We sell upper-limb prostheses to fitting clinics from a catalogue. Many of their clients have lost the thumb and fingers but still have a working wrist, and they want a right-hand prosthesis that the wrist itself drives, with nothing to charge.

1. Volume: 400 a year, each fitted to one wearer from a cast of the limb.
2. Reference fit: an oval wrist of 54 by 35 mm, a limb that ends up to 40 mm beyond the wrist's axis, and a forearm back of about 43 mm radius. The forearm's line may lean up to 20° toward the thumb side, and the clinic must be able to match it.
3. Four fingers and a thumb of adult size, no more than 95 mm across the hand. Total mass under 500 g.
4. The wrist swings 30° each side of straight and gives at most 5 N m. The fingers must close fully within that swing, and thumb and index must meet in a pinch.
5. Any digit can be held shut by itself without wrist effort, and released under load with one push of the other hand.
6. It carries a 6 kg bag on the hanging arm, even if the whole bag slips onto one finger.
7. It withstands a 40 N push on a fingertip, and a knock that bends an open digit back with 1.5 N m at its knuckle.
8. The index and middle fingertips work a touchscreen.
9. It is worn all day, in rain and while washing hands. Whatever touches skin is assessed to ISO 10993-1.
10. The wearer can take up slack in the drive without opening anything. Clinics service it with ordinary hand tools.
11. Direct cost is at most €1,200 a hand, with no more than €10,000 of tooling in all.

The designer's answer:

## A fist out of 60° of wrist

The wrist gives 60° of swing and 5 N m, and all the closing work has to come out of that. The drive must cross a moving wrist, pass a limb that fills the rear of the hand, and reach five digits. Push rods would need a straight run from the wrist to each knuckle, and the socket stands in the way. Braided polyethylene cords of 0.7 mm can go over the back of the socket and down to the palm side of each knuckle, so I use five.

They cross the wrist about 25 mm above its axis. A bend of 45° draws 0.785 × 25 ≈ 20 mm. At the knuckle each cord pulls 9 to 15 mm from the axis, so 90° of finger needs about 1.57 × 12 = 19 mm. The fist closes in 45° and leaves 15° for slack. At full effort the cords carry 5 N m / 25 mm = 200 N between them.

A balance bar would share that pull evenly. But a locked finger leaves its cord slack, and the bar would then tip and steal travel from the others. I run all five cords to one drum, so the first finger to touch takes most of the pull. One cord, its knots and its clamp may then see nearly 200 N, and repeated grips have to prove them.

The thumb has to arrive after the fingers. Its cord runs round a post on the thumb and back to an eye in the hand, which halves its speed, and it is tied with 5 mm of slack. In a fist the thumb stands at 37°, outside the fingers. For a pinch the wearer sets it by hand at 30° and locks it. Then 18° of wrist brings the index to 44°, tip to tip.

## One lock for a whole finger

A lock may have to hold the whole bag at one middle joint: 60 N × 38 mm = 2.3 N m at the knuckle. A friction lock at 8 mm radius would have to hold 285 N, which at a coefficient of 0.15 means squeezing with 1,900 N. No thumb push sets that. I choose teeth: a sector with seven notches, 15° apart, on a fixed knuckle base, and a rocking pawl on the finger whose strut works in compression. A sprung 3 mm ball throws the pawl either way. Locked, the finger still clicks further shut but cannot open. Pushing the ribbed pad forward frees it, and the same push takes the load off the tooth.

A second lock at each middle joint would double the parts. Instead a flat link between two 5.6 mm cranks ties the joints together, so both reach 90° at once and one lock holds the finger. A 40 N push 25 mm out from the middle joint puts the most force in the link when the finger is shut, where its lever is 3.75 mm: 40 × 25 / 3.75 = 270 N. The link is 1.2 mm hard 301 strip, laser-cut and reamed.

The width limit sets how this packs. With knuckles about 20 mm apart and a cover 19 mm wide, sector and link lie side by side in one 3.4 mm slot of a steel frame. Sector and pawl are 420, milled and hardened to 45 HRC. Frame and tip fork are 303, which mills easily. To save mass the frame's cheeks are dished and drilled, and the holes also drain water. The covers and fingertip cores are sintered PA12, the cores hollow.

Cords only pull, so springs open the digits. The coil that fits round the middle pin gives only about 3 N mm when open, against 9 N mm for a 30 g finger whose weight acts 30 mm out. A larger coil at the knuckle adds 0.21 N mm/° × 85° = 18, so together they give 21.

All five digits use the same mechanism, with two frame lengths and three tip lengths. That makes 2,000 bases, pawls and forks a year, enough to spread their set-ups, and it serves the cost target.

## The wrist on one pivot

Two pivots would carry the cords' pull evenly, but they need two bores in line across both the hand and the arch, and a second set of bearings. I put one pivot on the thumb side and pay for it in tilt. The pull acts 43 mm to one side: 200 N × 43 mm = 8.6 N m. Two PTFE-lined faces, a bush flange and a washer, take that over about 16 mm, so each sees about 540 N. They run on steel, never on nylon. The axle is a hardened shoulder screw with a 10 mm journal, clamped through a steel plate into a flanged M8 nut in the forearm's arch. Two horns on the arch meet a tongue on the hand and stop the swing at 30° each way.

The hand body follows a cast, so no two are alike and a mould is out of the question. It is sintered from PA12, with the bearing seat reamed and spot-faced afterwards. At 400 a year the tooling limit also argues against injection tools for the arch, forearm shell and finger covers, so they are sintered too. The tooling money goes into small compression moulds for the silicone palm pad and the three sizes of fingertip sleeve. Index and middle get black, carbon-filled sleeves from those same moulds.

The socket is HDPE sheet drawn over the cast, with a routed brim. Three blind nuts hold it, so that no screw end or open thread faces the skin there.

## On the forearm

Arch and forearm piece meet on a ring of 32 face teeth, with the screws in slots. The settings are 22°, 11° and square to the wrist. Two fabric cuffs close with hook tape, and 6 mm foam pads cover their clamping bars.

A tightening screw at every finger would take up slack, but the wearer would have five things to balance. One wheel winds all five cords on a 17 mm drum. Its 25 ramped teeth give 14.4° a step, or 2.2 mm of cord. Turning with a flat key winds in, and pushing the wheel 1.4 mm down lets out. The wheel lies 0.3 mm under the shell's crown, so a table top cannot release it. The clinic sets each finger's own length at an M2 clamp screw.

The cords run in PTFE tubes between ceramic eyelets. These, the dowel pins, wrist bush, inserts and small screws are bought.

## Building and servicing

Each digit is built complete: detent, base and pawl into the frame, then fork, springs, cover and tip. It slides into the hand body and takes two M2.5 screws, and the palm pad plugs the wells of three fingers. The cords are knotted in the drum before it enters the shell, then plate, arch, wrist screw and cuffs follow. The cords are threaded and tied last. Renewing one means opening the forearm shell, which I accept to keep the knots protected.

## Check against the brief

- **Made to measure, 400 a year:** met; hand body and socket follow the cast.
- **Fit:** met in size. The socket is 55 by 36 mm inside at its mouth and has room to 44 mm beyond the axis, and the pads lie at 43 mm radius. The lean is set at 0, 11 or 22°, up to 6° off the arm's; whether the soft cuffs take that up has to be tried on wearers.
- **Width:** met, 84 mm of 95. Adult size isn't shown: the middle finger is 74 mm from knuckle to tip, against about 90 mm in an average adult. The digits' lengths have to be compared with adult hand data and increased where they fall short, and the pinch and the loads then worked out again.
- **Mass:** estimated at 420 g; to be weighed.
- **Closing and pinch:** met by geometry, with a fist in 45°. The pinch needs the other hand to set the thumb.
- **Locks:** each digit has one; release under load is to be tested. A locked finger can drop back by up to 15° before a tooth catches. If that loosens a locked grip in trials, the sector and pawl need finer teeth.
- **6 kg, also on one finger:** to be tested. The program loads one lock with two thirds of the bag; with all of it I estimate about 750 MPa in the hardened pawl. On a hanging arm only the cuffs keep the hand from sliding off, and their hold at 60 N needs a trial too.
- **40 N push and 1.5 N m knock:** to be tested. The knock puts 1,500 / 7 = 214 N on the 1.5 mm stop pin, and the push on an open fingertip, with the link's pull, about 490 N.
- **Full wrist effort:** missed. I estimate 30 MPa in the hand's ear, with higher peaks, against about 48 MPa at break. This is the price of one pivot. Every hard grip repeats that load, and a cracked ear drops what the hand holds, so before release the ear must be made thicker, until its peaks are safe for daily use. That takes some of the 11 mm left in the width. How the thicker ear runs into the hand, and how far the wrist screw and its cap move out with it, has to be worked out, and repeated full grips have to prove it. The model still has the thinner ear.
- **Touchscreen:** missed; nothing conductive joins the sleeves to the wearer, so a screen may not sense them. Before release a conductive path must join both sleeves to the wearer's skin. How it leaves the sleeve, passes the nylon hand and meets the skin in the socket has to be worked out, and its contact across the turning joints has to be tested. The model doesn't have this path.
- **Wet use and skin:** to be tested. The metal is stainless, bronze or aluminium with a lacquered face, apart from brass inserts, and the joints drain. Sweat draws too much nickel from 303, so the socket nuts and the wrist nut are 316L. Skin assessment is to be done, with nickel release from these nuts as the first question.
- **Slack and service:** met, with the key and with hex and cross-head drivers. The wrist cap and the foam pads over the cuff screws are glued, so they have to be prised off and glued again.
- **Cost:** not costed; neither the €1,200 a hand nor the €10,000 of tooling is shown, and both need quotes before release. One digit mechanism, no injection tools and laser-cut flat parts serve it.

design.py (build123d, millimetres) builds the pieces and their assembly, and ends with product, the parts list, where each made piece names the folder of its shop programs. Its other words: bodies: what moves as one, the first standing still; joins: how the copies of a body hold; joints: a tree, each at 0 in the pose drawn; after: joints that move first; holds_by: the pair that keeps a setting, or hand, or load; flexible: thin and springy; stops: copies that meet at the end of a range; loops: pins that close a linkage; followers: pushed along until they touch; springs: their two ends; cables: drawn only; order: each copy with the way it comes from, and how far; show: about six seconds of the product at work; stands: false if it is held, hung or bolted down; mounted: what a wall, door or bench holds; beside: lies by the product; tube: a soft hose that may be pinched shut; in_place: wound, tied or threaded where it sits; carries: the load of its use; yearly: how many are made in a year; spec: the ratings, loads, sizes and flows of such a product; tools: tool points with their payload. Part 1 of 3:

FILE: design.py
"""Wrist-driven right-hand prosthesis with five cord-closed, separately lockable digits."""
import functools
import math
from bisect import bisect
from itertools import accumulate

from build123d import *


# Hand, forearm and digits each have x toward the fingertips, y out of the back and z along their hinge.
MID, LOW, HIGH = Align.CENTER, Align.MIN, Align.MAX
UP, DOWN = (MID, MID, LOW), (MID, MID, HIGH)


def polar(radius, angle, about=(0, 0)):
    return about[0] + radius * math.cos(math.radians(angle)), about[1] + radius * math.sin(math.radians(angle))


# ---------------------------------------------------------------- pose and axes
EXTENSION, WRIST_SWING = 12, 30
FINGER_SWING, THUMB_SWING = 90, 63  # the thumb ends on the palm pad
BENT_BACK = EXTENSION - WRIST_SWING
FIST_BEND, THUMB_FIST, FINGER_HALF, THUMB_HALF = 45, 37, 52, 15  # of wrist and thumb in a fist; of fingers and thumb at half that bend
GRIP_BEND, PINCH, THUMB_PINCH = 18, 44, 30  # of wrist, index and locked thumb when their tips meet
PAYLOAD_KG, GRIP_CENTRE = 6, (70, -26, 42)  # with the fingers locked round a handle
WRIST_NM, CORD_PULL, KNUCKLE_NM, TIP_PUSH = 5, 200, 1.5, 40  # the wrist's full force, the newtons that it puts in the cords, what bends one digit back, and newtons on a fingertip
HAND = Pos(0, 0, 3.3) * Rot(Z=180 + EXTENSION) * Rot(X=10)  # origin: the middle of the wrist cap's face
FOREARM = HAND * Rot(Z=-EXTENSION)
SHELL_ON_ARCH = Pos(-75.5, 48.2, 33) * Rot(Y=-22) * Rot(Z=-5.5)  # origin: the shell's crown, on the wheel's axis
SHELL = FOREARM * SHELL_ON_ARCH
OUTWARD, INWARD, FORWARD = Rot(X=-90), Rot(X=90), Rot(Y=90)  # turn z toward the back, the palm, the fingertips
FINGERS = ("index", "middle", "ring", "little")
SEGMENT = {"Long": 38, "Short": 32}  # knuckle to middle joint
DIGITS = {  # the knuckle's place in the hand, first segment, tip
    "index": (Pos(79.8, 2.1, 12.7) * Rot(Y=0.5) * Rot(Z=2.5) * Rot(X=-5.5), "Long", "Medium"),
    "middle": (Pos(84.9, 3.8, 32.3) * Rot(Z=1.5) * Rot(X=-3.5), "Long", "Long"),
    "ring": (Pos(81.2, 2.2, 52.5) * Rot(Y=-0.5) * Rot(Z=2) * Rot(X=-1.5), "Long", "Medium"),
    "little": (Pos(74, -1.7, 71.7) * Rot(Y=-3.5) * Rot(X=2), "Short", "Short"),
    "thumb": (Pos(39, -53, 27.5) * Rot(Z=-54.5) * Rot(Y=3) * Rot(X=170), "Short", "Medium"),  # aimed at the index's tip
}

# ---------------------------------------------------------------- finger mechanism
JOINT_PIN, SMALL_PIN, STOP_PIN, PIN_LENGTH, SHORT_PIN_LENGTH = 2.5, 2, 1.5, 10, 8
TIGHT, PLAY, KNURL = 0.02, 0.03, 0.08  # on the diameter of press fits, running fits and knurled seats in plastics
M2_5, M2_5_CLEAR = 2.5, 2.8
BLOCK_W, BLOCK_R, SLOT_W = 7.6, 10.2, 3.4  # the frame's cheeks
DISH_R, DISH_Z, DRAIN_D, DRAINS = 8.6, 3, 5, [polar(5.8, angle) for angle in (150, 212, 274)]  # in the cheeks
FRAME_W, ARM_ROOT, ARM_HALF = PIN_LENGTH, 12.5, 2.7  # its two arms
SHANK_START, SHANK_END, SHANK_TOP, SHANK_BOTTOM, SHANK_CORNER = 16.3, 20.4, -2.6, -7.2, 2.5  # the floor between them
STEM, STEM_FRONT, STEM_END, STEM_SCREWS, STEM_LEAD = 5, -10.8, -27.5, (-18.5, -24.5), 1
BLADE_Z0, BLADE_Z1 = -1.65, 0.35  # sector and pawl share the slot with the link
SHEET, LINK_Z, STUD_D, STUD_PLAY = 1.2, 0.42, 3, 0.1  # the links, and the base's stud on which each turns
BUSH_D, BUSH_FLANGE, BUSH_TIGHT = 4, 4.6, 0.03
SECTOR_R, ROOT_R, GULLET, CREST, CREST_ANGLE, TEETH, TOOTH_PITCH = 8.55, 8.05, 0.55, 0.15, 4.9, 7, 15
CRANK, CRANK_ANGLE = 5.6, 30  # a crossed link between equal cranks: both joints reach 90 together
LINK_A, LINK_B = polar(CRANK, CRANK_ANGLE), polar(CRANK, CRANK_ANGLE - 90)
STOP_R, STOP_ANGLE = 7, -24
STOP_AT, PAWL_AT = polar(STOP_R, STOP_ANGLE), polar(10.55, 52)
POST_X, POST_Z, COVER_BOSS = 18.4, -1.6, 3.6  # one screw holds the cord's post and the cover
POST_D, POST_ROOT, POST_GROOVE, POST_CORNER, POST_H, POST_SPIGOT, POST_SUNK, POST_SEAT = 6.4, 4.2, 1.5, 0.5, 2.1, 3, 1.6, 1.75
POST = Pos(POST_X, SHANK_BOTTOM, POST_Z) * INWARD
KEEPER_X, KEEPER_T, KEEPER_ROOT, KEEPER_W = POST_X + 2.9, 1.2, 2.4, 3  # a rib of the cover shuts the post's groove
CLAMP_SCREW, CLAMP_CORE, CLAMP_THREAD, CLAMP_DEPTH = (2, 3, 4, 1.6), 1.6, 3.2, 3.8  # it holds a finger's cord at the length that is set
CLAMP = Pos(10.8, SHANK_BOTTOM, POST_Z) * INWARD
COVER_SCREW, COVER_SCREW_CLEAR, LINK_SCREW, LINK_SCREW_SUNK = (1.8, 12, 3.2), 2, (1.6, 3, 3), 0.15  # thread, length and head
PAD_X, PAD_L, PAD_W, PAD_UNDER, PAD_TOP, PAD_R, RIBS, RIB_PITCH, RIB_DEPTH = 1, 7.4, 5.8, 2.2, 4.2, 8, 9, 0.72, 0.25
PAWL_LEAN, LOCK_SWING, NECK_Y, PAWL_BORE = -28, 19, 0.9, SMALL_PIN + 0.1
# The ball throws the pawl either way from 4.6 degrees of its swing; a tooth lifts it back to 10 at most
BALL_D, BALL_OFF, NOSE_REACH, DEAD_CENTRE = 3, 12.34, 11.1, 4.6
DETENT_ANGLE, DETENT_MOUTH, DETENT_BORE, DETENT_D, DETENT_WIRE, DETENT_START, DETENT_LENGTH = -56, 11.2, 3.1, 2.8, 0.25, 13.3, 3.2
DETENT = Pos(*PAWL_AT, -0.1) * Rot(Z=DETENT_ANGLE) * FORWARD
DRILL_POINT = 0.3  # its length, in diameters
DETENT_DEPTH = DETENT_START + DETENT_LENGTH - DRILL_POINT * (DETENT_BORE - DETENT_D) - DETENT_MOUTH
WEB = [  # the slot's floor, square to the ball's bore
    (14, SHANK_BOTTOM, 0), (6.15, SHANK_BOTTOM + 0.8, 0.8), (*polar(1.8, DETENT_ANGLE + 90, polar(DETENT_MOUTH, DETENT_ANGLE, PAWL_AT)), 0), (SHANK_END, SHANK_TOP + 0.2, 0)]
FORK_W, FORK_SLOT, FORK_TOP, FORK_BOTTOM, SHOULDER = 7.4, 4.6, 3.7, -8.6, 6.5
TANG_END, TANG_Y, TANG_H, TANG_R, TANG_PIN_X = 14.5, -3.3, 4.2, 1.55, 11.5
TANG_HOLE = ((7.8, TANG_Y), 2.7)  # lightens the tip
FORK_SAW, FORK_SAW_AT = 25, (-6.9, -4.5)  # the side cutter that makes the slot
LINK_EYE = 2.5
LINK_SCREW_SEATS = [Pos(*LINK_B) * Rot(X=turn) * Pos(0, 0, FORK_W / 2 - LINK_SCREW_SUNK) for turn in (180, 0)]
# Two torsion springs open each digit, with 21 N mm when it is open, 2.5 times its weight's moment, and 46 when it is shut; neither passes 1000 MPa.
WIRE, COIL_R, COILS, COIL_PITCH, LEG, PRELOAD = 0.45, 2.75, 8, 0.47, 6, 60  # at the middle joint
KNUCKLE_WIRE, KNUCKLE_COIL_R, KNUCKLE_PITCH, KNUCKLE_PRELOAD = 0.75, 7, 0.77, 85
KNUCKLE_START, KNUCKLE_WOUND, KNUCKLE_LEGS, KNUCKLE_LEG_Z, LEG_GROOVE = 50, 5 * 360 + 90, (8.5, 7.8), 3.53, 3
HOOK_R, HOOK_BEND, HOOK_L, ANCHOR_D, ANCHOR_LEAD = 2, 50, 4.5, 1.5, 0.5  # the second leg ends in a hook, which lies in a hole of the hand
LEG_GROOVE_ENDS = [polar(run, KNUCKLE_START - 90, polar(KNUCKLE_COIL_R + (KNUCKLE_WIRE - LEG_GROOVE) / 2, KNUCKLE_START)) for run in (3, KNUCKLE_LEGS[0])]
KNUCKLE_ARBOR_D, SPRING_ROOM_R, SPRING_ROOM_Z = 12.3, 7.8, 8.15
LEG_Z, LEG_HOLE = COILS * COIL_PITCH / 2, 1
LEG_HOLE_AT = (SHOULDER, COIL_R - (LEG_HOLE - WIRE) / 2, -2.05)
ARBOR_D, ARBOR_BORE, ARBOR_L = 4.6, JOINT_PIN + 0.1, FORK_SLOT - 0.2
SLEEVE_WALL, SLEEVE_STRETCH, CORE_WALL = 1.5, 0.3, 1.5

# Rows of a sculpted body: x, z from and to, y from and to, y of the widest line, fullness of back and palm side.
# Its ends: depth, and the share of the height and of the width that is left at the very end.
KNUCKLE_R, NOSE_R, FORK_WINDOW, PAD_WINDOW = 11.3, 4.5, 2.4, 13.4
ROOF_Y, LEG_ROOM = (6.3, 4.6), LEG + 1.5  # under the cover
FLAT_R, FLAT_SLOPE = 8, (2.4, 2.3)  # the round flat on each side of a knuckle
COVER_WIDTHS = {"Long": (9.5, 8.9, 8.1, 8.3, 8.3), "Short": (9, 8.6, 7.6, 7.9, 8.2)}  # half widths
TIP_SIZES = {"Long": (35.5, 11.3, 7, 10.4), "Medium": (30.3, 11, 7, 10.4), "Short": (26.5, 8.7, 6.5, 9.3)}  # length, droop, half width, depth of the heel


def cover_rows(size):
    length, w = SEGMENT[size], COVER_WIDTHS[size]
    return [(-KNUCKLE_R, -w[0], w[0], -KNUCKLE_R, KNUCKLE_R, 0, 3.4, 3.4), (0, -w[0], w[0], -KNUCKLE_R, KNUCKLE_R, 0, 3.4, 3.4),
            (8, -w[1], w[1], -10.6, 10.6, 0, 3, 4), (length / 2 - 1, -w[2], w[2], -9.4, 9, -1, 2.7, 4),
            (length - 8, -w[3], w[3], -6.2, 7.2, 0, 3.1, 4), (length + NOSE_R, -w[4], w[4], -4.4, 5.2, 0, 3.2, 3.2)]


def tip_rows(size):
    length, droop, w, heel = TIP_SIZES[size]
    return [(SHOULDER, -6.7, 6.7, -heel, 4.2, TANG_Y, 2.6, 2.4), (10.5, -6.7, 6.7, 0.3 - heel, 4.2, -3.1, 2.6, 2.3),
            (length * 0.55, 0.3 - w, w - 0.3, -9.8, 3.2, -3.3, 2.4, 2.2), (length - 7.5, -w, w, -3.6 - droop, 9.6 - droop, 3 - droop, 2.2, 2.2),
            (length, -w, w, -6 - droop, 4.5 - droop, -1 - droop, 2.2, 2.2)]


# ---------------------------------------------------------------- hand body and wrist
HAND_REAR = 12
HAND_ROWS = [(HAND_REAR, 11, 83, -22.5, 29.6, 3, 2.5, 3.2), (30, 5.8, 83.8, -18.5, 27, 2, 2.6, 3.7), (50, 0.5, 84.2, -15, 23, 0, 3, 4.5),
             (68, 0.2, 82.5, -15, 19.5, -2, 3.5, 5), (86, 0.2, 80, -14, 17.3, -2, 3.6, 5)]
HOOD_EDGE = [(71, -3), (72.5, 4), (76, 10), (77.4, 18), (80.2, 23), (82.4, 30), (82.5, 38), (81, 43.5), (79.3, 47), (79.2, 55), (78.6, 62),
             (76.2, 66.5), (75, 72), (72.4, 79), (66, 86)]  # x, z: one scallop over each knuckle
VALLEYS, VALLEY_RUN, VALLEY_HALF, VALLEY_DEPTH = (21.5, 43.5, 63.5), (44, 76), 4.2, 1.1  # z of each, between the knuckles; x over which they deepen
# The wearer's wrist, 54 by 35, lies on the hinge's axis and in line with the cuff's liners, and the arch stands clear of it.
STUMP_ROWS = [(4, 21.2, 80.2, -21.5, 19.6, -1.5, 2, 2.3), (28, 22.7, 78.6, -16.3, 18.1, -1.2, 2, 2.3), (46, 24, 76, -11, 16.5, 1, 2.1, 2.6)]
ROOM_ROWS = [(24, 13, 81.2, -14.5, 25.4, 2, 2.55, 3.8), (40, 5.4, 81.8, -9.8, 22.8, 1, 2.8, 5), (55, 2.8, 81.6, -9.8, 19.6, -1, 3.1, 6),
             (72, 2.6, 79.6, -9.8, 16, -2, 3.5, 6)]  # the hollow behind the knuckles
STUMP_END, SOCKET_MOUTH, SOCKET_GAP, SOCKET_WALL = (19, 0.08, 0.45), 4.2, 0.3, 1.6
BRIM_LEAN = 8  # the socket's brim stands out on the little finger's side, and is cut back where the arch comes near
BRIM = Pos(HAND_REAR + 1, 0, STUMP_ROWS[0][1]) * Rot(Y=-BRIM_LEAN)
KNUCKLE_WALL, HOUSING_END, HOUSING_W = 2.5, STEM_END - 1.5, STEM + 4
SOCKET_SCREWS = [(18.8, 50), (17.5, 131), (20, -37)]  # x, and the angle round the section: two on the back, one in the palm; the screws themselves
SOCKET_GRIP, NUT_D, NUT_HEAD, NUT_FLANGE, NUT_LENGTH, NUT_FACE = 5, 4, 6.2, 0.7, 4, -2  # blind sleeve nuts, sunk under the skin side
NUT_CORE, NUT_FLOOR, NUT_THREAD_END = 2.05, 0.5, 1.2
MOUND_ROWS = [(2, 13, 42, 18, 50, 32, 2.3, 2.6), (18, 13, 42, 16.5, 46.5, 30, 2.3, 2.4), (34, 13, 41, 15, 46, 29, 2.6, 2.4),
              (49, 15, 40, 20.5, 45, 32, 3, 2.8), (61, 16.5, 38.5, 27, 43, 34, 3, 3)]  # from the hand out toward the thumb
MOUND_ROOM_ROWS = [(-8, 15.5, 40, 21, 47, 32, 2.3, 2.4), (18, 15.5, 39.5, 19, 42.5, 30, 2.3, 2.4), (31, 15.5, 38.7, 17.6, 41.2, 29, 2.5, 2.4)]
BLEND, BED_R, BED_CORNER = 4, KNUCKLE_R + 0.5, 6
BED_SIDES = {"index": (-18, 10.6), "middle": (-10.9, 10.9), "ring": (-10.9, 10.9), "little": (-10.6, 18)}
BOSS_R, BOSS_Z, CAP_T, CAP_FLAT_R, CAP_NOTCH, EAR_TOP = 9.5, 1.25, 1, 5, (3, 1), 11.5
HORN_TOP, BARREL_SEAT, EYE_TOP, EYE_CROWN_R = 18.5, 20.5, 22, 11.2  # the barrel lies flush in the eye
EAR_ROWS = [(-4, 1.4, 18, -8.4, 8.4, 0, 8, 8), (3, 1.4, 21, -13, 11.5, 0, 7, 7), (12, 1.7, 23, -15.5, 12.8, 0, 3.8, 4.5), (26, 3, 23, -13.5, 11.5, 0, 2.5, 2.8),
            (46, 4, 18, -8, 8, 0, 2.2, 2.2)]
HORN_R, TONGUE_HALF = 13, 22  # two horns on the arch's eye meet a tongue of the hand: the wrist's stops
# The cords pull 43 beside the one pivot. Its shoulder screw clamps the eye between barrel and thrust plate, and the ear takes that tilt
# on two PTFE-lined faces, which run on the plate and on the screw's head: 550 N on each, and a tenth of the wrist's effort in friction.
PIVOT_D, PIVOT_PLAY, PIVOT_HEAD_D, PIVOT_HEAD_T, PIVOT_FILLET, CAP_BORE = 10, 0.08, 16, 2, 0.5, 16.5
PIVOT_BUSH_D, PIVOT_BUSH_L, PIVOT_FLANGE, PIVOT_FLANGE_T, PIVOT_WASHER, WASHER_BORE, END_PLAY = 12, 7, 18, 1, 0.5, 11, 0.05
M8, PLATE_BORE, PIVOT_NECK, PIVOT_RELIEF, PIVOT_KEY, PIVOT_KEY_DEPTH, PIVOT_HOLLOW = 8, 8.2, 6.4, 2, 5, 3.5, 7.5
EYE_BORE, BARREL_FLANGE, BARREL_RIM, EYE_NIP = 11.5, 17, EYE_TOP - BARREL_SEAT, 0.05  # the eye gives by its nip, and then steel meets steel
HEAD_PLAY = 0.15  # under the screw's head: room for the washer's glue, and for the ear to swell
PIVOT_SEAT, EYE_Z = CAP_T + PIVOT_HEAD_T + HEAD_PLAY + PIVOT_WASHER, EAR_TOP + PIVOT_FLANGE_T + END_PLAY
PALM_WINDOW = (8, 54, 29, 15)  # centre x and z, half length and half width
PAD_OUTLINE = [(64, 8), (67, 16), (70, 32), (66.5, 52), (60, 70), (55, 76), (48, 74), (44.5, 66.5), (45.5, 58.5), (43.5, 52), (42, 47), (45.5, 44.2),
               (50.5, 42), (52, 34), (51.5, 20), (52.5, 10), (57, 7)]  # a lobe runs down between the socket's window and the thumb's mound
PAD_FLOOR, PAD_PROUD, STUD_LENGTH, SCREW_SEAT, SCREW_WELL = -12, 0.6, 3, 7.5, 5
CORD_D, CHANNEL_D, TUBE_D = 0.7, 2.4, 4.6
NOOSE, NOOSE_TURNS = CLAMP * Pos(2.2, -1.8, 1.5 * CORD_D) * FORWARD, 3  # a finger's cord is knotted back on itself, in a noose round its clamp screw
GUIDE_D, GUIDE_BORE, FLARE_R = 2, 1, 2.5  # the PTFE tube in each channel lies between two ceramic eyelets
MOUTH_D, MOUTH_L, MOUTH_FLARES, GLUE_GAP = 3, 3, (15, 45), 0.1
MOUTH_AT, FINGER_AIM, THUMB_AIM = (-11.3, -9.7, 1.2), (1, -0.7, -0.25), (1, -0.3, -0.25)  # at the knuckle it looks at the middle of its cord's swing
CORD_DROP = [(-26, 3.5, 8), (-18.5, -3.3, 5)]
PALM_BOSS_AT, PALM_BOSS = (-14.7, -7.6), (4.2, 7.5)  # the rounded boss under each knuckle: radius and half width
CLEAN_OUT_D, CLEAN_OUTS = 2.1, (0.3, 0.62)  # where the powder is blown out, as shares of a channel's length
CLEAN_OUT_WAYS, HOLLOW_CENTRE = [(0, -1, 0), (1, 0.6, 0)], (40, 0, 30)
THUMB_EYE, THUMB_EYE_R, THUMB_EYE_D = Pos(-BED_R - 0.8, -13, 0) * INWARD, 2.6, 1.8  # the thumb's cord comes back to this eye in the mound
CORD_WAYS = {  # through the back wall, from the rear edge on; past it
    "index": [(HAND_REAR + 0.4, 26.2, 44.6), (40, 16, 28.5)],
    "middle": [(HAND_REAR + 0.2, 26.2, 50.3), (44, 18, 43.5)],
    "ring": [(HAND_REAR + 0.1, 25.8, 55.8), (42, 15, 59)],
    "little": [(HAND_REAR + 0.3, 24.9, 61.2), (37, 13, 74)],
    "thumb": [(HAND_REAR + 0.6, 25.8, 38.8), (24.5, 18, 27.5), (29, 0, 17), (29.5, -23, 21)],
}

# ---------------------------------------------------------------- arch, forearm piece, tensioner and cuff
ARCH_RUN_OUT = [(-16, 18), (-7, 11.8), (2, 8)]  # on the palm side the arch thins out onto its eye, without a step
ARCH_CURVE = [*ARCH_RUN_OUT, (11.3, 9.9), (18.6, 16.6), (22.7, 28), (24, 40), (24, 50), (22.4, 62), (17.5, 76)]  # y, z of its outer face
ARCH_INSIDE = [(-16, 19), (-7, 19.4), (0, 20.6), (6.2, 23.4), (11.6, 28), (16, 35), (18.5, 42.5), (19.3, 50), (18.1, 61), (13.5, 73)]  # thickest at the neck
ARCH_OUTLINE = [(0.8, 7, 8.5), (-0.3, 15.5, 14), (-2.4, 20.5, 23), (-4.6, 22.5, 30), (-6.2, 23.5, 37), (-8.5, 24, 43.5), (-13.5, 24, 50), (-17, 23.5, 58.5), (-23.5, 22, 65),
                (-36, 21.5, 66.5), (-49, 22.5, 62), (-53.5, 24, 49), (-51, 23, 33), (-45, 20, 21.5), (-39, 11, 10.5), (-29, 0.5, 7), (-17, -6, 6), (-6, -7.5, 6), (0, -3, 6.5)]
ARCH_APEX = (-44, -10, 42)  # the rim's faces lean toward this point
WINDOW = Plane((-15, 22, 30), x_dir=(0.77, -0.64, 0), z_dir=(0.62, 0.74, 0.26))
ARCH_WINDOW = [(3.1, 7), (2.4, 2.5), (1.2, -3), (-0.2, -7), (-2, -8.3), (-3, -5), (-3, 0), (-2.2, 5), (0.4, 8.2)]
EYE_ROOTS, COVE = [(-7.5, 10, 4.5), (-12, -3.5, 7.5)], 3  # x, y, radius: the eye runs into the arch without a notch
SHELL_ROWS = [(-54.5, -33.4, 33.4, -42, -1.8, -26, 2.3, 2), (-15, -36.4, 36.4, -45, 0, -27, 2.3, 2), (10, -32.7, 32.7, -45, 0, -26, 2.3, 2),
              (35, -26.8, 26.8, -40, -1, -23, 2.3, 2), (61.2, -21, 21, -32, -3, -17, 2.3, 2)]
SHELL_ENDS = ((42, 0.06, 0.06), (21, 0.06, 0.06))
SHELL_WALL, PLATE_T, ARM_R, ARM_TOP = 2, 2.2, 55, -16.5  # the underside lies on the arm
ARM_AXIS = Pos(0, ARM_TOP - ARM_R, 0)
# The fitter lines the forearm piece up with the arm: it sits on a ring of face teeth, and its screws pass slots. Two teeth on, it is square to the hinge.
SWIVEL_X, SWIVEL_Y, SWIVEL_R, SWIVEL_SCREW_R, SWIVEL_PILOT = 43, -18.5, 14.5, 10.2, (8, 2)
SWIVEL_TEETH, SWIVEL_TOOTH, SWIVEL_INNER, SWIVEL_STEPS = 32, (2, 0.8), 12.3, 2
SWIVEL, SWIVEL_SWING = Pos(SWIVEL_X, SWIVEL_Y, 0) * OUTWARD, SWIVEL_STEPS * 360 / SWIVEL_TEETH
ARCH_SCREW_ANGLES = (48, 116, 225, 315)  # the bosses of the first two stand aside for the cords
ARCH_SCREWS = [polar(SWIVEL_SCREW_R, angle, (SWIVEL_X, 0)) for angle in ARCH_SCREW_ANGLES]
PLATE_SCREWS, BOSS_Y, BOSS_D = [(-33, -6), (-33, 6)], -13, 8  # x, z
M3_CLEAR, M3_WELL, M3_SUNK, INSERT_D, INSERT_L = 3.4, 6.2, 6.72, 4, 4
ARCH_SEAT, PLATE_SEAT = -20.9, -16.5  # of their screws' heads
NOSE_HOLE, NOSE_BLOCK = Pos(60, -13.4, 0) * Rot(Y=22) * FORWARD, 54.5  # the eyelet looks at the hand's cord mouths
EYELET_D, EYELET_BORE, EYELET_L, EYELET_FLARES = 4.6, 2.4, 4, (30, 48)
RECESS_D, RECESS_FLOOR, NOTCHES, NOTCH_W, NOTCH_R = 27, -4.6, 3, 4.4, 16
WHEEL_D, WHEEL_TURN, WHEEL_PUSH, BUTTON_D, KEY_SLOT, KEY_DEPTH, KEY_T = 22, 80, 1.4, 11, 1.8, 1.6, 1.5
WHEEL_TOP, WHEEL_FUNNEL = -0.3, 0.5  # wheel and button lie under the shell's face, where nothing flat can push them
SKIRT_D, HUB_AF, HUB_TOP, WHEEL_WEB = 14.4, 7.6, -4.4, -3.2
PLUG_D, PLUG_H, PLUG_EDGE, PLUG_ROOM = BUTTON_D + KNURL, 2.4, 0.2, (7, 1.8)  # hollow for the screw's head
DOGS, DOG_ROOT, DOG_TIP, SPOOL_D, DRUM_D, DRUM_TOP, SPOOL_END = 25, -6, -7.2, 25, 17, -8.2, -13.7
DOG_INNER, DOG_OUTER, DOG_ANGLES, FLANGE_T = 10, SPOOL_D / 2 - 0.2, (-11, -2.8, -0.4), 1.6  # foot, crest and face of a tooth
KNOT_ROOM, KNOT_WALL, TIE_D = 3, 1.3, 1.1  # each cord passes a small hole in the drum, and its knot, twice as wide, lies in a pocket behind it
TIES = [Rot(Z=n * 360 / len(DIGITS)) * Pos(DRUM_D / 2, 0, -11.35 + 0.45 * n) * FORWARD for n in range(len(DIGITS))]
WHEEL_SPRING_D, WHEEL_WIRE, SPRING_TOP, SPRING_SEAT, SPIGOT_D = 5.5, 0.6, -9.6, -15.2, 8.6
GUARD_R, GUARD_WALL, GUARD_GAP = SPOOL_D / 2 + 0.25, 1.2, 5  # a fence keeps slack cord on the drum
BAND_W, BAND_T, BINDING_W, BINDING_T, STRAP_W, STRAP_T, CUFF_GAP = 20, 2, 4, 4, 15, 1.5, 2
CUFF_X = {"Front": 12, "Rear": -18}
LIP_T, LIP_SPANS = 1.4, [(-34, -26), (-10, 4), (20, 28)]  # the plate shows under the shell's rim, on each side of the straps


def under_plate(first, last, before, after):
    """Three corners of a band that follows the forearm plate between two angles; before, after: run along the tangent and radius."""
    centre = (ARM_TOP - ARM_R, 0)
    return [(*polar(before[0], first - 90, polar(ARM_R, first, centre)), before[1]),
            (*polar(ARM_R / math.cos(math.radians(last - first) / 2), (first + last) / 2, centre), ARM_R),
            (*polar(after[0], last + 90, polar(ARM_R, last, centre)), after[1])]


CUFF_CORNERS = {  # y, z, radius of the limp bands as they lie; each opens between its last corner and its first
    "Front": [(-69, -5, 40), (-56, -31.5, 20), *under_plate(-26, 32, (20, 10.5), (14, 30)), (-55, 51, 11.5), (-65.5, 33, 22)],
    "Rear": [(-89, 4, 34), (-62, -23.4, 28), *under_plate(-22, 30, (14.5, 8), (16, 40)), (-70.5, 62.5, 19), (-93, 49, 16)],
}
CUFF_SCREW_ANGLE, TAPE_SEWN, TAPE_CORNERS = 12, 12, 2  # the hook tape laps two corners of its band
CUFF_HOLES = [Pos(ARM_TOP - ARM_R, 0, 0) * Rot(Z=side * CUFF_SCREW_ANGLE) * Pos(ARM_R, 0, 0) * FORWARD for side in (-1, 1)]
CUFF_LAYERS = {"band": (STRAP_T, BAND_T, BAND_W), "strap": (0, STRAP_T, STRAP_W), "hook tape": (-STRAP_T, STRAP_T, STRAP_W),  # inset, thickness, width
               "binding": (0, BINDING_T, BINDING_W)}  # the folded binding is one strip
BAR_R, BAR_T, LINER_T, LINER_W, LINER_HALF = ARM_R - STRAP_T - BAND_T, 2.4, 6, BAND_W - 2, 19  # a bar clamps each band, and foam covers it
LINER_R, CUFF_GRIP = BAR_R - BAR_T, STRAP_T + BAND_T + BAR_T - 0.1

# Turned bush and spacer: bore, then diameter and length of the small end and of the large end; z = 0 is the shoulder
BLADE_T = BLADE_Z1 - BLADE_Z0
STEPPED = {
    "knuckle_bush": (JOINT_PIN + PLAY + BUSH_TIGHT + 0.01, BUSH_D + BUSH_TIGHT, BLADE_T, BUSH_FLANGE, -BLADE_Z0 - BLADE_Z1),  # the bore closes as it is pressed in
    "link_spacer": (LINK_SCREW[0], LINK_EYE - PLAY, FORK_SLOT / 2 - BLADE_Z1 - 0.02, 4, FORK_SLOT / 2 + BLADE_Z1),
}
EDGE, SKIN_EDGE = 0.2, 0.5  # a lead-in, and the bevel on a flange that faces the skin


# ---------------------------------------------------------------- drawing aids
def belt(wheels):
    """Where a belt meets and leaves each wheel (x, y, r), anticlockwise; a negative r is a hollow corner."""
    runs = []
    for (x0, y0, r0), (x1, y1, r1) in zip(wheels, wheels[1:] + wheels[:1]):
        side = math.degrees(math.atan2(y1 - y0, x1 - x0) - math.acos(max(-1, min(1, (r0 - r1) / math.hypot(x1 - x0, y1 - y0)))))
        runs.append((polar(r0, side, (x0, y0)), polar(r1, side, (x1, y1)), side))
    return [(wheel, come[1], go[0], come[2], (go[2] - come[2]) % math.copysign(360, wheel[2])) for wheel, come, go in zip(wheels, runs[-1:] + runs, runs)]


def profile(wheels):
    """The face inside that belt: straights and arcs."""
    edges, turns = [], belt(wheels)
    here = turns[-1][2]
    for (x, y, r), come, go, side, sweep in turns:
        if math.dist(here, come) > 0.001:
            edges.append(Edge.make_line(here, come))
            here = come
        if r:
            edges.append(Edge.make_three_point_arc(here, polar(r, side + sweep / 2, (x, y)), go))
            here = go
    return Face(Wire(edges))


def rounded(corners, inset=0):
    """The wheels of an anticlockwise polygon with corner radii."""
    wheels = []
    for before, (x, y, r), after in zip(corners[-1:] + corners, corners, corners[1:] + corners[:1]):
        a, b = Vector(before[0] - x, before[1] - y).normalized(), Vector(after[0] - x, after[1] - y).normalized()
        centre = Vector(x, y) + (a + b) * (r / a.cross(b).length)
        wheels.append((centre.X, centre.Y, math.copysign(r, b.cross(a).Z) - inset))
    return wheels


def row_at(rows, x, wall=0, start=None, end=None):
    """The section at x, on curves through the rows that never overshoot them, less a wall and drawn in at the ends."""
    rates = [[(v - u) / (b[0] - a[0]) for u, v in zip(a, b)] for a, b in zip(rows, rows[1:])]
    slopes = [rates[0], *([2 * p * q / (p + q) if p * q > 0 else 0 for p, q in zip(a, b)] for a, b in zip(rates, rates[1:])), rates[-1]]
    k = min(max(bisect([r[0] for r in rows], x) - 1, 0), len(rows) - 2)
    h = rows[k + 1][0] - rows[k][0]
    t = (x - rows[k][0]) / h
    _, z0, z1, y0, y1, mid, back, palm = ((1 + 2 * t) * (1 - t) ** 2 * a + t * (1 - t) ** 2 * h * p + t * t * (3 - 2 * t) * b + t * t * (t - 1) * h * q
                                          for a, b, p, q in zip(rows[k], rows[k + 1], slopes[k], slopes[k + 1]))
    high = wide = 1
    for how, left in ((start, x - rows[0][0]), (end, rows[-1][0] - x)):
        if how and left < how[0]:
            shut = wall * (how[1] < 0.5)
            full = math.sqrt(max(0, 1 - ((how[0] - left) / (how[0] - shut)) ** 2))
            high, wide = (keep + (1 - keep) * full for keep in how[1:])
    return x, (z0 + z1) / 2, ((z1 - z0) / 2 - wall) * wide, (mid - y0 - wall) * high, (y1 - mid - wall) * high, mid, back, palm


def rim_point(row, angle):
    x, z, half, below, above, mid, back, palm = row
    c, s = polar(1, angle)
    n, height = (back, above) if s > 0 else (palm, below)
    r = (abs(c) ** n + abs(s) ** n) ** (-1 / n)
    return Vector(x, mid + r * s * height, z + r * c * half)


def body(rows, wall=0, start=None, end=None, count=18, points=20, rim=rim_point):
    """A smooth solid along x, lofted through evenly spaced sections."""
    a, b = (rows[k][0] + way * wall * bool(how and how[1] < 0.5) for k, way, how in ((0, 1, start), (-1, -1, end)))
    fine = [row_at(rows, a + (b - a) * (1 - math.cos(k * math.pi / 400)) / 2, wall, start, end) for k in range(401)]
    run = [0, *accumulate(math.hypot(q[0] - p[0], max(abs(v - u) for u, v in zip(p[2:5], q[2:5]))) for p, q in zip(fine, fine[1:]))]
    picked = [fine[bisect(run, run[-1] * k / (count - 1) + 1e-6) - 1] for k in range(count)]
    return Solid.make_loft([Wire([Edge.make_spline([rim(row, 270 + 360 * k / points) for k in range(points)], periodic=True, parameters=list(range(points + 1)))]) for row in picked])


def hand_point(row, angle):
    """The back of the hand dips between the knuckles."""
    point = rim_point(row, angle)
    grown = min(max((point.X - VALLEY_RUN[0]) / (VALLEY_RUN[1] - VALLEY_RUN[0]), 0), 1)
    dip = VALLEY_DEPTH * grown ** 2 * (3 - 2 * grown) * sum(math.exp(-((point.Z - z) / VALLEY_HALF) ** 2) for z in VALLEYS)
    return point - Vector(0, dip * (point.Y > 0), 0)


def facing(point, way):
    return Plane(point, z_dir=way).location


def socket_screw_places():
    """Where each nut's closed face lies in the socket, z outward."""
    places = []
    for x, angle in SOCKET_SCREWS:
        at, on, round_ = (rim_point(row_at(STUMP_ROWS, x + dx), angle + turn) for dx, turn in ((0, 0), (0.1, 0), (0, 0.1)))
        places.append(Plane(at, on - at, (on - at).cross(round_ - at)).location * Pos(0, 0, NUT_FACE))
    return places


def cuff_screw_places():
    """On the forearm plate's underside, z toward the arm."""
    return [ARM_AXIS * Rot(X=side * CUFF_SCREW_ANGLE) * Pos(x, ARM_R, 0) * INWARD for x in CUFF_X.values() for side in (-1, 1)]


def base_screw_places(digit):
    """Under the heads: a finger is screwed from the palm, the thumb from the back of its mound."""
    return [DIGITS[digit][0] * Pos(x, 0, 0) * (OUTWARD if digit == "thumb" else INWARD) * Pos(0, 0, SCREW_SEAT) for x in STEM_SCREWS]


def cord_way(digit):
    """Between a cord's two eyelets: over the socket and down beside the stem. The rear one looks at the forearm's nose when the wrist is straight."""
    place, (rear, *inside) = DIGITS[digit][0], map(Vector, CORD_WAYS[digit])
    come = (rear - (SHELL_ON_ARCH * NOSE_HOLE).position).normalized()
    go = ((place * Pos(THUMB_AIM if digit == "thumb" else FINGER_AIM)).position - place.position).normalized()
    drop = [] if digit == "thumb" else [(place * Pos(*point)).position for point in CORD_DROP]
    return Edge.make_spline([rear + come * MOUTH_L, *inside, *drop, (place * Pos(MOUTH_AT)).position - go * MOUTH_L], tangents=[come, go])


def cord_mouths(digit):
    """The outer faces of those eyelets, z outward."""
    way = cord_way(digit)
    return [Plane(way @ end, (way % end).cross(Vector(0, 0, 1)), (way % end) * side).offset(MOUTH_L).location for end, side in ((0, -1), (1, 1))]


def channel(way, diameter=CHANNEL_D, count=20):
    return Solid.make_loft([Wire.make_circle(diameter / 2, Plane(way @ (k / count), (way % (k / count)).cross(Vector(0, 0, 1)), way % (k / count))) for k in range(count + 1)])


def rod(diameter, z0, z1, bore=0, edge=0):
    with BuildPart() as piece:
        with Locations((0, 0, z0)):
            Cylinder(diameter / 2, z1 - z0, align=UP)
        if edge:
            chamfer(piece.edges().filter_by(GeomType.CIRCLE), edge)
        if bore:
            Hole(bore / 2)
    return piece.part


def turned(outline):
    """A round piece from its half section (radius, z)."""
    with BuildPart() as piece:
        with BuildSketch(Plane.XZ):
            Polygon(*outline, align=None)
        revolve(axis=Axis.Z)
    return piece.part


# ---------------------------------------------------------------- the digits' pieces
BASE_OUTLINE = [  # stem, the two horns between which the stop pin travels, and the ratchet sector
    (STEM_END + 1, 1 - STEM / 2, 1), (-8.4, -STEM / 2 - 1.6, -1.6), (0, 0, STOP_R + 0.6), (*polar(STOP_R + 0.2, STOP_ANGLE - FINGER_SWING - 9.3), 0.4),
    (*polar(STOP_R, STOP_ANGLE - FINGER_SWING + 0.4), -0.8), (0, 0, STOP_R - 0.9), (*polar(STOP_R, STOP_ANGLE - 0.4), -0.8), (*polar(SECTOR_R - 0.4, STOP_ANGLE + 8.2), 0.4),
    *(wheel for k in range(TEETH) for wheel in ((*polar(SECTOR_R - CREST, (k - 1) * TOOTH_PITCH + CREST_ANGLE), CREST), (*polar(ROOT_R, k * TOOTH_PITCH), -GULLET))),
    (*polar(SECTOR_R - CREST, FINGER_SWING + CREST_ANGLE), CREST), (-1, 5.4, 3), (-8.6, STEM / 2 + 2, -2), (STEM_END + 1, STEM / 2 - 1, 1)]


def make_knuckle_base():
    with BuildPart() as base:
        extrude(profile(BASE_OUTLINE), STEM / 2, both=True)
        for z, align in ((BLADE_Z1, LOW), (BLADE_Z0, HIGH)):
            with Locations((STEM_FRONT, 0, z)):
                Box(30, 30, STEM, align=(LOW, MID, align), mode=Mode.SUBTRACT)
        Hole(BUSH_D / 2)
        with Locations((*LINK_A, BLADE_Z1)):  # the link's stud; the frame's cheek keeps the link on it
            Cylinder((STUD_D - STUD_PLAY) / 2, -BLADE_Z0 - BLADE_Z1, align=UP)
        chamfer(base.edges(Select.LAST).sort_by(Axis.Z)[-1], EDGE)
        with Locations(*(Pos(x, 0, 0) * OUTWARD for x in STEM_SCREWS)):
            Hole(M2_5 / 2)
    return base.part


def frame_outline(size):
    """Cheek, palm face, arm, the corner on which the freed pad stops, and the pawl's lug."""
    corner = polar(PAD_UNDER - 0.5, PAWL_LEAN + 90, polar(1.9, PAWL_LEAN, PAWL_AT))
    return [(0, 0, BLOCK_R), (10, SHANK_BOTTOM - 6, -6), (SHANK_END, SHANK_BOTTOM + 1, 1), (SHANK_END + 6.8, -ARM_HALF - 6, -6), (SEGMENT[size], 0, ARM_HALF),
            (11.6, ARM_HALF + 1.6, -1.6), (*corner, 0.5), (*PAWL_AT, PAD_UNDER - 0.1)]


def frame_holes(size):
    """The middle pin slides in, and the cover keeps it there."""
    return [((0, 0), JOINT_PIN - TIGHT), ((SEGMENT[size], 0), JOINT_PIN + TIGHT), (PAWL_AT, SMALL_PIN - TIGHT), (STOP_AT, STOP_PIN)]


def drill_hole(diameter, depth):
    """Along z from 0, with the drill's point beyond its depth."""
    return turned([(0, -0.2), (diameter / 2, -0.2), (diameter / 2, depth), (0, depth + DRILL_POINT * diameter)])


def digit_frame(size):
    """The first segment's skeleton in one piece: two round cheeks, a web that guides the lock's ball, and two arms."""
    with BuildPart() as frame:
        extrude(profile(frame_outline(size)), FRAME_W / 2, both=True)
        for side in (Plane.XY, Plane.XY.rotated((180, 0, 0))):
            with Locations(side.location * Pos(ARM_ROOT, 0, BLOCK_W / 2)):
                Box(30, 30, FRAME_W, align=(HIGH, MID, LOW), mode=Mode.SUBTRACT)
            with Locations(side.offset(DISH_Z)):
                Cylinder(DISH_R, FRAME_W, align=UP, mode=Mode.SUBTRACT)
        with BuildSketch(Plane.XY.offset(DISH_Z)):  # the knuckle spring's leg lies here
            add(profile([(*end, LEG_GROOVE / 2) for end in LEG_GROOVE_ENDS]))
        extrude(amount=FRAME_W, mode=Mode.SUBTRACT)
        with BuildSketch():
            add(profile([(-15, -15, 0), (WEB[0][0], -15, 0), *((x, y, -r) for x, y, r in WEB), (WEB[-1][0], 15, 0), (-15, 15, 0)]))
        extrude(amount=SLOT_W / 2, both=True, mode=Mode.SUBTRACT)
        for x, y in ((SHANK_START, SHANK_TOP), (SHANK_END, SHANK_BOTTOM)):
            with BuildSketch(Plane.XZ.offset(-y)):
                with Locations((x, 0)):
                    RectangleRounded(SEGMENT[size], BLOCK_W, SHANK_CORNER, align=(LOW, MID))
            extrude(amount=y - ARM_HALF, mode=Mode.SUBTRACT)
        for at, d in frame_holes(size):
            with Locations(at):
                Hole(d / 2)
        with Locations(*DRAINS):
            Hole(DRAIN_D / 2)
        add(DETENT * Pos(0, 0, DETENT_MOUTH) * drill_hole(DETENT_BORE, DETENT_DEPTH), mode=Mode.SUBTRACT)
        add(POST * Rot(X=180) * drill_hole(POST_SPIGOT, POST_SEAT), mode=Mode.SUBTRACT)
        with Locations(POST):
            Hole(COVER_SCREW_CLEAR / 2)
        add(CLAMP * Rot(X=180) * drill_hole(CLAMP_CORE, CLAMP_DEPTH), mode=Mode.SUBTRACT)
        with Locations(CLAMP):
            Hole(CLAMP_SCREW[0] / 2, CLAMP_THREAD)
    return frame.part


def make_long_frame():
    return digit_frame("Long")


def make_short_frame():
    return digit_frame("Short")


def make_cord_post():
    """The cord runs round its neck, which is six cord diameters across; the spigot takes the pull off the screw."""
    with BuildPart() as post:
        Cylinder(POST_D / 2, POST_H, align=UP)
        Cylinder((POST_SPIGOT - PLAY) / 2, POST_SUNK, align=DOWN)
        with BuildSketch(Plane.XZ):
            with Locations((POST_ROOT / 2, POST_GROOVE)):
                RectangleRounded(POST_D, POST_H, POST_CORNER, align=(LOW, HIGH))
        revolve(axis=Axis.Z, mode=Mode.SUBTRACT)
        with Locations((0, 0, POST_H)):
            CounterSinkHole(COVER_SCREW_CLEAR / 2, COVER_SCREW[2] / 2, counter_sink_angle=90)
    return post.part


def on_pawl(point, swing=0):
    """A point of the digit in the pawl's own frame, with the pawl swung so far."""
    return tuple((Rot(Z=-PAWL_LEAN - swing) * Pos(point[0] - PAWL_AT[0], point[1] - PAWL_AT[1])).position)[:2]


NOSE_ANGLE = DETENT_ANGLE - PAWL_LEAN - DEAD_CENTRE
PAWL_NOSE, PAWL_TIP = polar(NOSE_REACH - 0.3, NOSE_ANGLE), on_pawl((0, ROOT_R - 0.04), LOCK_SWING)
PAWL_OUTLINE = [  # hub, the nose that the ball presses on, thumb pad, and the strut that props against a tooth; below the pad
    (0, 0, 1.8), (*on_pawl((0, 0)), -SECTOR_R - 0.15), (*polar(2.75, NOSE_ANGLE - 126.5, PAWL_NOSE), 0.3), (*PAWL_NOSE, 0.3), (*polar(0.9, NOSE_ANGLE + 126.5, PAWL_NOSE), 0.3),
    (6.5, 1, -1.6), (PAD_X + PAD_L / 2 - 0.3, 3.15, 0.3), (PAD_X, PAD_TOP - PAD_R, PAD_R), (PAD_X - PAD_L / 2 + 0.3, 3.15, 0.3), (PAD_X - PAD_L / 2 - 0.6, 2, -0.6),
    (-4.9, -0.8, 1.8), (*PAWL_TIP, GULLET - 0.05), (-4.9, -1.15, -0.6), (*on_pawl((0, 0), LOCK_SWING), -SECTOR_R - 0.15)]
RIB_GROOVES = [(PAD_X + (x := (k - (RIBS - 1) / 2) * RIB_PITCH), PAD_TOP - PAD_R + math.sqrt(PAD_R ** 2 - x ** 2) - RIB_DEPTH) for k in range(RIBS)]


def make_pawl():
    """Rocked back, it locks; rocked forward, it frees the digit, and that push takes the load off its tooth."""
    with BuildPart() as pawl:
        extrude(profile(PAWL_OUTLINE), PAD_W / 2, both=True)
        for z, y, way in ((BLADE_Z0, PAD_UNDER, -1), (-BLADE_Z0, PAD_UNDER, 1), (BLADE_Z1, NECK_Y, 1)):
            with BuildSketch(Plane.XY.offset(z)):
                Rectangle(24, 24)
                with Locations((PAD_X, y)):
                    Rectangle(PAD_L, 8, align=(MID, LOW), mode=Mode.SUBTRACT)
            extrude(amount=way * PAD_W, mode=Mode.SUBTRACT)
        with BuildSketch():
            with Locations(*RIB_GROOVES):
                Polygon((0, 0), (0.6, 0.6), (-0.6, 0.6), align=None)
        extrude(amount=PAD_W, both=True, mode=Mode.SUBTRACT)
        Hole(PAWL_BORE / 2)
    return pawl.part


def link_outline(size):
    """Bowed over the frame's web, and cranked under the spring."""
    x, y = SEGMENT[size] + LINK_B[0], LINK_B[1]
    slope = math.degrees(math.atan2(y - LINK_A[1], x - LINK_A[0]))
    under, over = ([(*polar(rise - r, slope + 90, polar(run, slope, LINK_A)), side * r) for run in runs]
                   for runs, rise, r, side in (((8, 20.4), -0.1, 8, -1), ((19, 9), 3.3, 8, 1)))
    return [(*LINK_A, STUD_D / 2 + SHEET), *under, (x - 2.2, y + 1.95, 4), (x, y, 2.45), (x - 3.2, y + 4.5, -3), *over]


def link_holes(size):
    return [(LINK_A, STUD_D), ((SEGMENT[size] + LINK_B[0], LINK_B[1]), LINK_EYE)]


def flat_piece(outline, holes, thickness):
    with BuildPart() as piece:
        extrude(profile(outline), thickness, dir=(0, 0, 1))
        for at, d in holes:
            with Locations(at):
                Hole(d / 2)
    return piece.part


def make_long_link():
    return flat_piece(link_outline("Long"), link_holes("Long"), SHEET)


def make_short_link():
    return flat_piece(link_outline("Short"), link_holes("Short"), SHEET)


FORK_OUTLINE = [(0, 0, 3), (*LINK_B, 2.7), (SHOULDER - 0.5, FORK_BOTTOM + 0.5, 0.5), (SHOULDER + TANG_R, TANG_Y - TANG_H / 2 - TANG_R, -TANG_R),
                (TANG_END - 1, TANG_Y - TANG_H / 2 + 1, 1), (TANG_END - 1, TANG_Y + TANG_H / 2 - 1, 1),
                (SHOULDER + TANG_R, TANG_Y + TANG_H / 2 + TANG_R, -TANG_R), (SHOULDER - 0.3, FORK_TOP - 0.3, 0.3), (1.5, FORK_TOP - 3, 3)]

def make_tip_fork():
    with BuildPart() as fork:
        extrude(profile(FORK_OUTLINE), FORK_W / 2, both=True)
        with Locations(FORK_SAW_AT):
            Cylinder(FORK_SAW / 2, FORK_SLOT, mode=Mode.SUBTRACT)
        Hole((JOINT_PIN + PLAY) / 2)
        with Locations((TANG_PIN_X, TANG_Y)):
            Hole((SMALL_PIN - TIGHT) / 2)
        with Locations(TANG_HOLE[0]):
            Hole(TANG_HOLE[1] / 2)
        with Locations(*(seat * Pos(0, 0, LINK_SCREW_SUNK) for seat in LINK_SCREW_SEATS)):
            CounterSinkHole(LINK_SCREW[0] / 2 + 0.05, LINK_SCREW[2] / 2 + LINK_SCREW_SUNK, 3, 90)
        with Locations(Pos(*LEG_HOLE_AT) * FORWARD):
            Hole(LEG_HOLE / 2, 4)
    return fork.part


def coil_path(place, radius, pitch, wound, legs, hooked=False):
    """A right-handed coil of so many degrees, from the x of its place, with two straight legs; the second may end in a hook, bent outward."""
    turns = [place * Pos(0, 0, pitch * done / 360) * Edge.make_helix(pitch, pitch * min(1, (wound - done) / 360), radius) for done in range(0, wound, 360)]
    last = Edge.make_line(turns[-1] @ 1, turns[-1] @ 1 + (turns[-1] % 1) * legs[1])
    path = [Edge.make_line(turns[0] @ 0 - (turns[0] % 0) * legs[0], turns[0] @ 0), *turns, last]
    if hooked:
        flat = Plane(last @ 1, last % 1, (last % 1).cross((last % 1).cross(place.z_axis.direction)))
        bend = Edge.make_tangent_arc(last @ 1, last % 1, flat.from_local_coords(polar(HOOK_R, HOOK_BEND - 90, (0, HOOK_R))))
        path += [bend, Edge.make_line(bend @ 1, bend @ 1 + (bend % 1) * HOOK_L)]
    return path


def torsion_spring(path, wire):
    with BuildPart() as spring:
        with BuildSketch(Plane(path[0] @ 0, z_dir=path[0] % 0)):
            Circle(wire / 2)
        sweep(path=Wire(path))
    return spring.part


def make_return_spring():
    """Wound tighter as the finger shuts; one leg lies under the cover's roof, the other in the fork."""
    return torsion_spring(coil_path(Pos(0, 0, LEG_Z) * Rot(Z=90) * Rot(X=180), COIL_R, COIL_PITCH, 360 * COILS, (LEG, LEG)), WIRE)


KNUCKLE_COIL = coil_path(Pos(0, 0, KNUCKLE_LEG_Z) * Rot(Z=KNUCKLE_START), KNUCKLE_COIL_R, KNUCKLE_PITCH, KNUCKLE_WOUND, KNUCKLE_LEGS, hooked=True)
HOOK_TIP = KNUCKLE_COIL[-1] @ 1
ANCHOR = Pos(-BED_R - ANCHOR_LEAD, HOOK_TIP.Y - (ANCHOR_D - KNUCKLE_WIRE) / 2, HOOK_TIP.Z - 0.1) * FORWARD


def make_knuckle_spring():
    """One leg lies in the frame's groove. The cover holds the other wound up, and its hook enters the hand as the digit is pushed home."""
    return torsion_spring(KNUCKLE_COIL, KNUCKLE_WIRE)


@functools.cache
def cover(size):
    """The first segment's shell: it slides over the skeleton from the back, and is open on the palm side."""
    length, window, flat = SEGMENT[size], SHORT_PIN_LENGTH / 2 + 0.15, COVER_WIDTHS[size][0] + 0.05
    with BuildPart() as shell:
        add(body(cover_rows(size), start=(KNUCKLE_R, 0.08, 0.5), end=(5.5, 0.1, 0.54), count=26))
        half = [(0, flat), (FLAT_R, flat), (FLAT_R + FLAT_SLOPE[0], flat - FLAT_SLOPE[1]), (FLAT_R, 1)]
        add(turned([(r, -z) for r, z in half] + half[::-1]))
        with BuildSketch():  # the way for the frame's arms
            add(profile([(x, y, ARM_HALF + 0.1) for x, y in ((ARM_ROOT, 0), (ARM_ROOT - 8, -16), (length - 8, -16), (length, 0))]))
        extrude(amount=FRAME_W / 2 + 0.15, both=True, mode=Mode.SUBTRACT)
        with BuildSketch():  # both windows, and the room under the roof between them
            roof = COIL_R + WIRE / 2
            Polygon((-14, -14), (length + 8, -14), (length + 8, 14), (length - FORK_WINDOW, 14), (length - FORK_WINDOW, roof), (length - LEG_ROOM, roof),
                    (length - LEG_ROOM, ROOF_Y[1]), (PAD_WINDOW, ROOF_Y[0]), (10.8, ROOF_Y[0]), (10.6, 8.6), (7, 14), (-14, 14), align=None)
        extrude(amount=window, both=True, mode=Mode.SUBTRACT)
        with BuildSketch():  # the pad's way
            Polygon((6, 0), (PAD_WINDOW, 0), (PAD_WINDOW, 7), (PAD_WINDOW + 4.5, 14), (6, 14), align=None)
        extrude(amount=PAD_W / 2 + 0.25, both=True, mode=Mode.SUBTRACT)
        with BuildSketch():  # the knuckle spring's room, open where its leg swings
            add(profile([(*spot, SPRING_ROOM_R) for spot in ((0, 0), polar(16, 230), polar(16, 262))]))
        extrude(amount=SPRING_ROOM_Z, mode=Mode.SUBTRACT)
        with BuildSketch(Plane.XY.offset(POST_Z)):  # the keeper steps over the post's rim, so that a slack cord stays on
            rim, ledge, end = POST_X + POST_D / 2 + 0.1, SHANK_BOTTOM - POST_GROOVE + 0.1, SHANK_BOTTOM - POST_H
            front, root = KEEPER_X + KEEPER_T, KEEPER_X + KEEPER_ROOT
            Polygon((POST_X, ROOF_Y[0]), (POST_X, SHANK_TOP + 0.5), (KEEPER_X, SHANK_TOP + 0.5), (KEEPER_X, ledge), (rim, ledge), (rim, end),
                    (front, end), (front, SHANK_BOTTOM), (root, SHANK_TOP), (root, ROOF_Y[0]), align=None)
        extrude(amount=KEEPER_W / 2, both=True)
        with Locations(Pos(POST_X, SHANK_TOP, POST_Z) * INWARD):  # the screw's boss
            Cylinder(COVER_BOSS / 2, ROOF_Y[0] - SHANK_TOP, align=DOWN)
            Hole(0.4 * COVER_SCREW[0], 7)
    return shell.part


def make_long_cover():
    return cover("Long")


def make_short_cover():
    return cover("Short")


@functools.cache
def tip_body(size, wall=0):
    """The last joint is a fixed bend."""
    return body(tip_rows(size), wall, start=(3, 0.97, 0.97) if wall else (3, 0.87, 0.87), end=(9, 0.08, 0.08), count=20)


def tip_core(size):
    with BuildPart() as hollow:  # its powder runs out through the tang's pocket
        add(tip_body(size, SLEEVE_WALL - SLEEVE_STRETCH + CORE_WALL))
        split(bisect_by=Plane.YZ.offset(TANG_END))
    with BuildPart() as core:
        add(tip_body(size, SLEEVE_WALL - SLEEVE_STRETCH))
        add(hollow.part, mode=Mode.SUBTRACT)
        with BuildSketch():
            half, deep = TANG_H / 2 + 0.1, TANG_END - SHOULDER + 0.3
            with Locations((SHOULDER, TANG_Y)):
                Polygon((-1, -half - 2.2), (1.2, -half), (deep, -half), (deep, half), (1.2, half), (-1, half + 2.2), align=None)
        extrude(amount=FORK_W / 2 + 0.1, both=True, mode=Mode.SUBTRACT)
        with Locations((TANG_PIN_X, TANG_Y)):
            Hole(SMALL_PIN / 2 + 0.05)
    return core.part


def sleeve(size):
    with BuildPart() as skin:
        add(tip_body(size))
        add(tip_body(size, SLEEVE_WALL), mode=Mode.SUBTRACT)
    return skin.part


def make_long_core():
    return tip_core("Long")


def make_medium_core():
    return tip_core("Medium")


def make_short_core():
    return tip_core("Short")


def make_long_sleeve():
    return sleeve("Long")


def make_medium_sleeve():
    return sleeve("Medium")


def make_short_sleeve():
    return sleeve("Short")


def stepped(name):
    bore, small, long, large, thick = STEPPED[name]
    return turned([(bore / 2, -thick), (large / 2, -thick), (large / 2, 0), (small / 2, 0), (small / 2, long - EDGE), (small / 2 - EDGE, long), (bore / 2, long)])


def make_knuckle_bush():
    return stepped("knuckle_bush")


def make_link_spacer():
    return stepped("link_spacer")


def make_spring_arbor():
    return rod(ARBOR_D, -ARBOR_L / 2, ARBOR_L / 2, ARBOR_BORE)


def make_knuckle_arbor():
    return rod(KNUCKLE_ARBOR_D, DISH_Z + 0.05, SPRING_ROOM_Z - 0.15, ARBOR_BORE)


# ---------------------------------------------------------------- the hand's pieces
@functools.cache
def stump(wall=0):
    """The socket's room, less a wall; a low ridge runs from its mouth to each nut, which lies sunk in the ridge's hollow."""
    grown = SOCKET_GAP + SOCKET_WALL - wall
    with BuildPart() as ridge:
        with BuildSketch(Plane.XY.offset(NUT_FLANGE + grown - 3)):
            add(profile([(x, 0, NUT_HEAD / 2 + 3.2 + 0.4 * grown) for x in (0, -HAND_REAR - 6)]))
        extrude(amount=3, dir=(0, 0, 1), taper=45)
    with BuildPart() as form:
        add(body(STUMP_ROWS, wall, end=STUMP_END, count=16))
        with Locations(*socket_screw_places()):
            add(ridge.part)
        split(bisect_by=Plane.YZ.offset(SOCKET_MOUTH))
    return form.part


def pad_prism():
    with BuildPart() as prism:
        with BuildSketch(Plane.XZ.offset(-PAD_FLOOR)):
            with BuildLine():
                Spline(*PAD_OUTLINE, periodic=True)
            make_face()
        extrude(amount=5.5)
    return prism.part


def thumb_mound():
    with BuildPart() as mound:
        add(Rot(Z=-90) * body(MOUND_ROWS, end=(7, 0.3, 0.6), count=14))
        with BuildSketch(Plane(DIGITS["thumb"][0])):  # the knuckle's bed, under a rounded hood
            add(profile([(0, 0, BED_R), (-BED_R, -19, 0), (20, -19, 0), (20, 24, 0), (-12, 24, 0), (*polar(BED_R + 1.01, 124), -1)]))
        extrude(amount=24, both=True, mode=Mode.SUBTRACT)
        fillet(mound.edges(Select.LAST).filter_by(GeomType.BSPLINE).filter_by(lambda edge: edge.bounding_box().max.Y < -MOUND_ROWS[1][0]), 0.5)
    return mound.part


def knuckle_room():
    """The hollow in front of the socket, less the knuckle wall, a housing for each stem and a tube for each cord."""
    with BuildPart() as room:
        add(body(ROOM_ROWS, count=7))
        for digit in FINGERS:
            with Locations(DIGITS[digit][0] * Pos(-BED_R - KNUCKLE_WALL, 0, 0)):
                Box(20, 60, 26, align=(LOW, MID, MID), mode=Mode.SUBTRACT)
            with Locations(DIGITS[digit][0] * Pos(HOUSING_END, STEM, 0)):
                Box(20, 20, HOUSING_W, align=(LOW, HIGH, MID), mode=Mode.SUBTRACT)
        for digit in DIGITS:
            add(channel(cord_way(digit), TUBE_D), mode=Mode.SUBTRACT)
    return room.solids().sort_by(SortBy.VOLUME)[-1]


def thumb_room():
    with BuildPart() as room:
        add(Rot(Z=-90) * body(MOUND_ROOM_ROWS, count=5))
        with Locations(DIGITS["thumb"][0] * Pos(HOUSING_END, -STEM, 0)):
            Box(24, 24, HOUSING_W, align=(LOW, LOW, MID), mode=Mode.SUBTRACT)
        add(channel(cord_way("thumb"), TUBE_D), mode=Mode.SUBTRACT)
    return room.solids().sort_by(SortBy.VOLUME)[-1]


def knuckle_bed(low, high):
    """Its rounded sides leave a rib under the hood between each two knuckles."""
    with BuildPart() as bed:
        with BuildSketch(Plane.XY.offset(low)):
            add(profile([(0, 0, BED_R), (-BED_R, -26, 0), (20, -26, 0), (20, BED_R, 0)]))
        extrude(amount=high - low)
        fillet(bed.faces().filter_by(Axis.Z).edges(), BED_CORNER)
    return bed.part


def palm_boss():
    with BuildPart() as boss:
        with BuildSketch(Plane.XZ):
            Ellipse(*PALM_BOSS)
            split(bisect_by=Plane.YZ, keep=Keep.BOTTOM)
        revolve(axis=Axis.Z)
    return boss.part


def clean_outs(digit):
    """Side holes from a channel into the hand's hollows."""
    spots = [cord_way(digit) @ share for share in CLEAN_OUTS]
    ways = [Vector(HOLLOW_CENTRE) - spot for spot in spots] if digit == "thumb" else CLEAN_OUT_WAYS
    return [facing(spot, toward) for spot, toward in zip(spots, ways)]
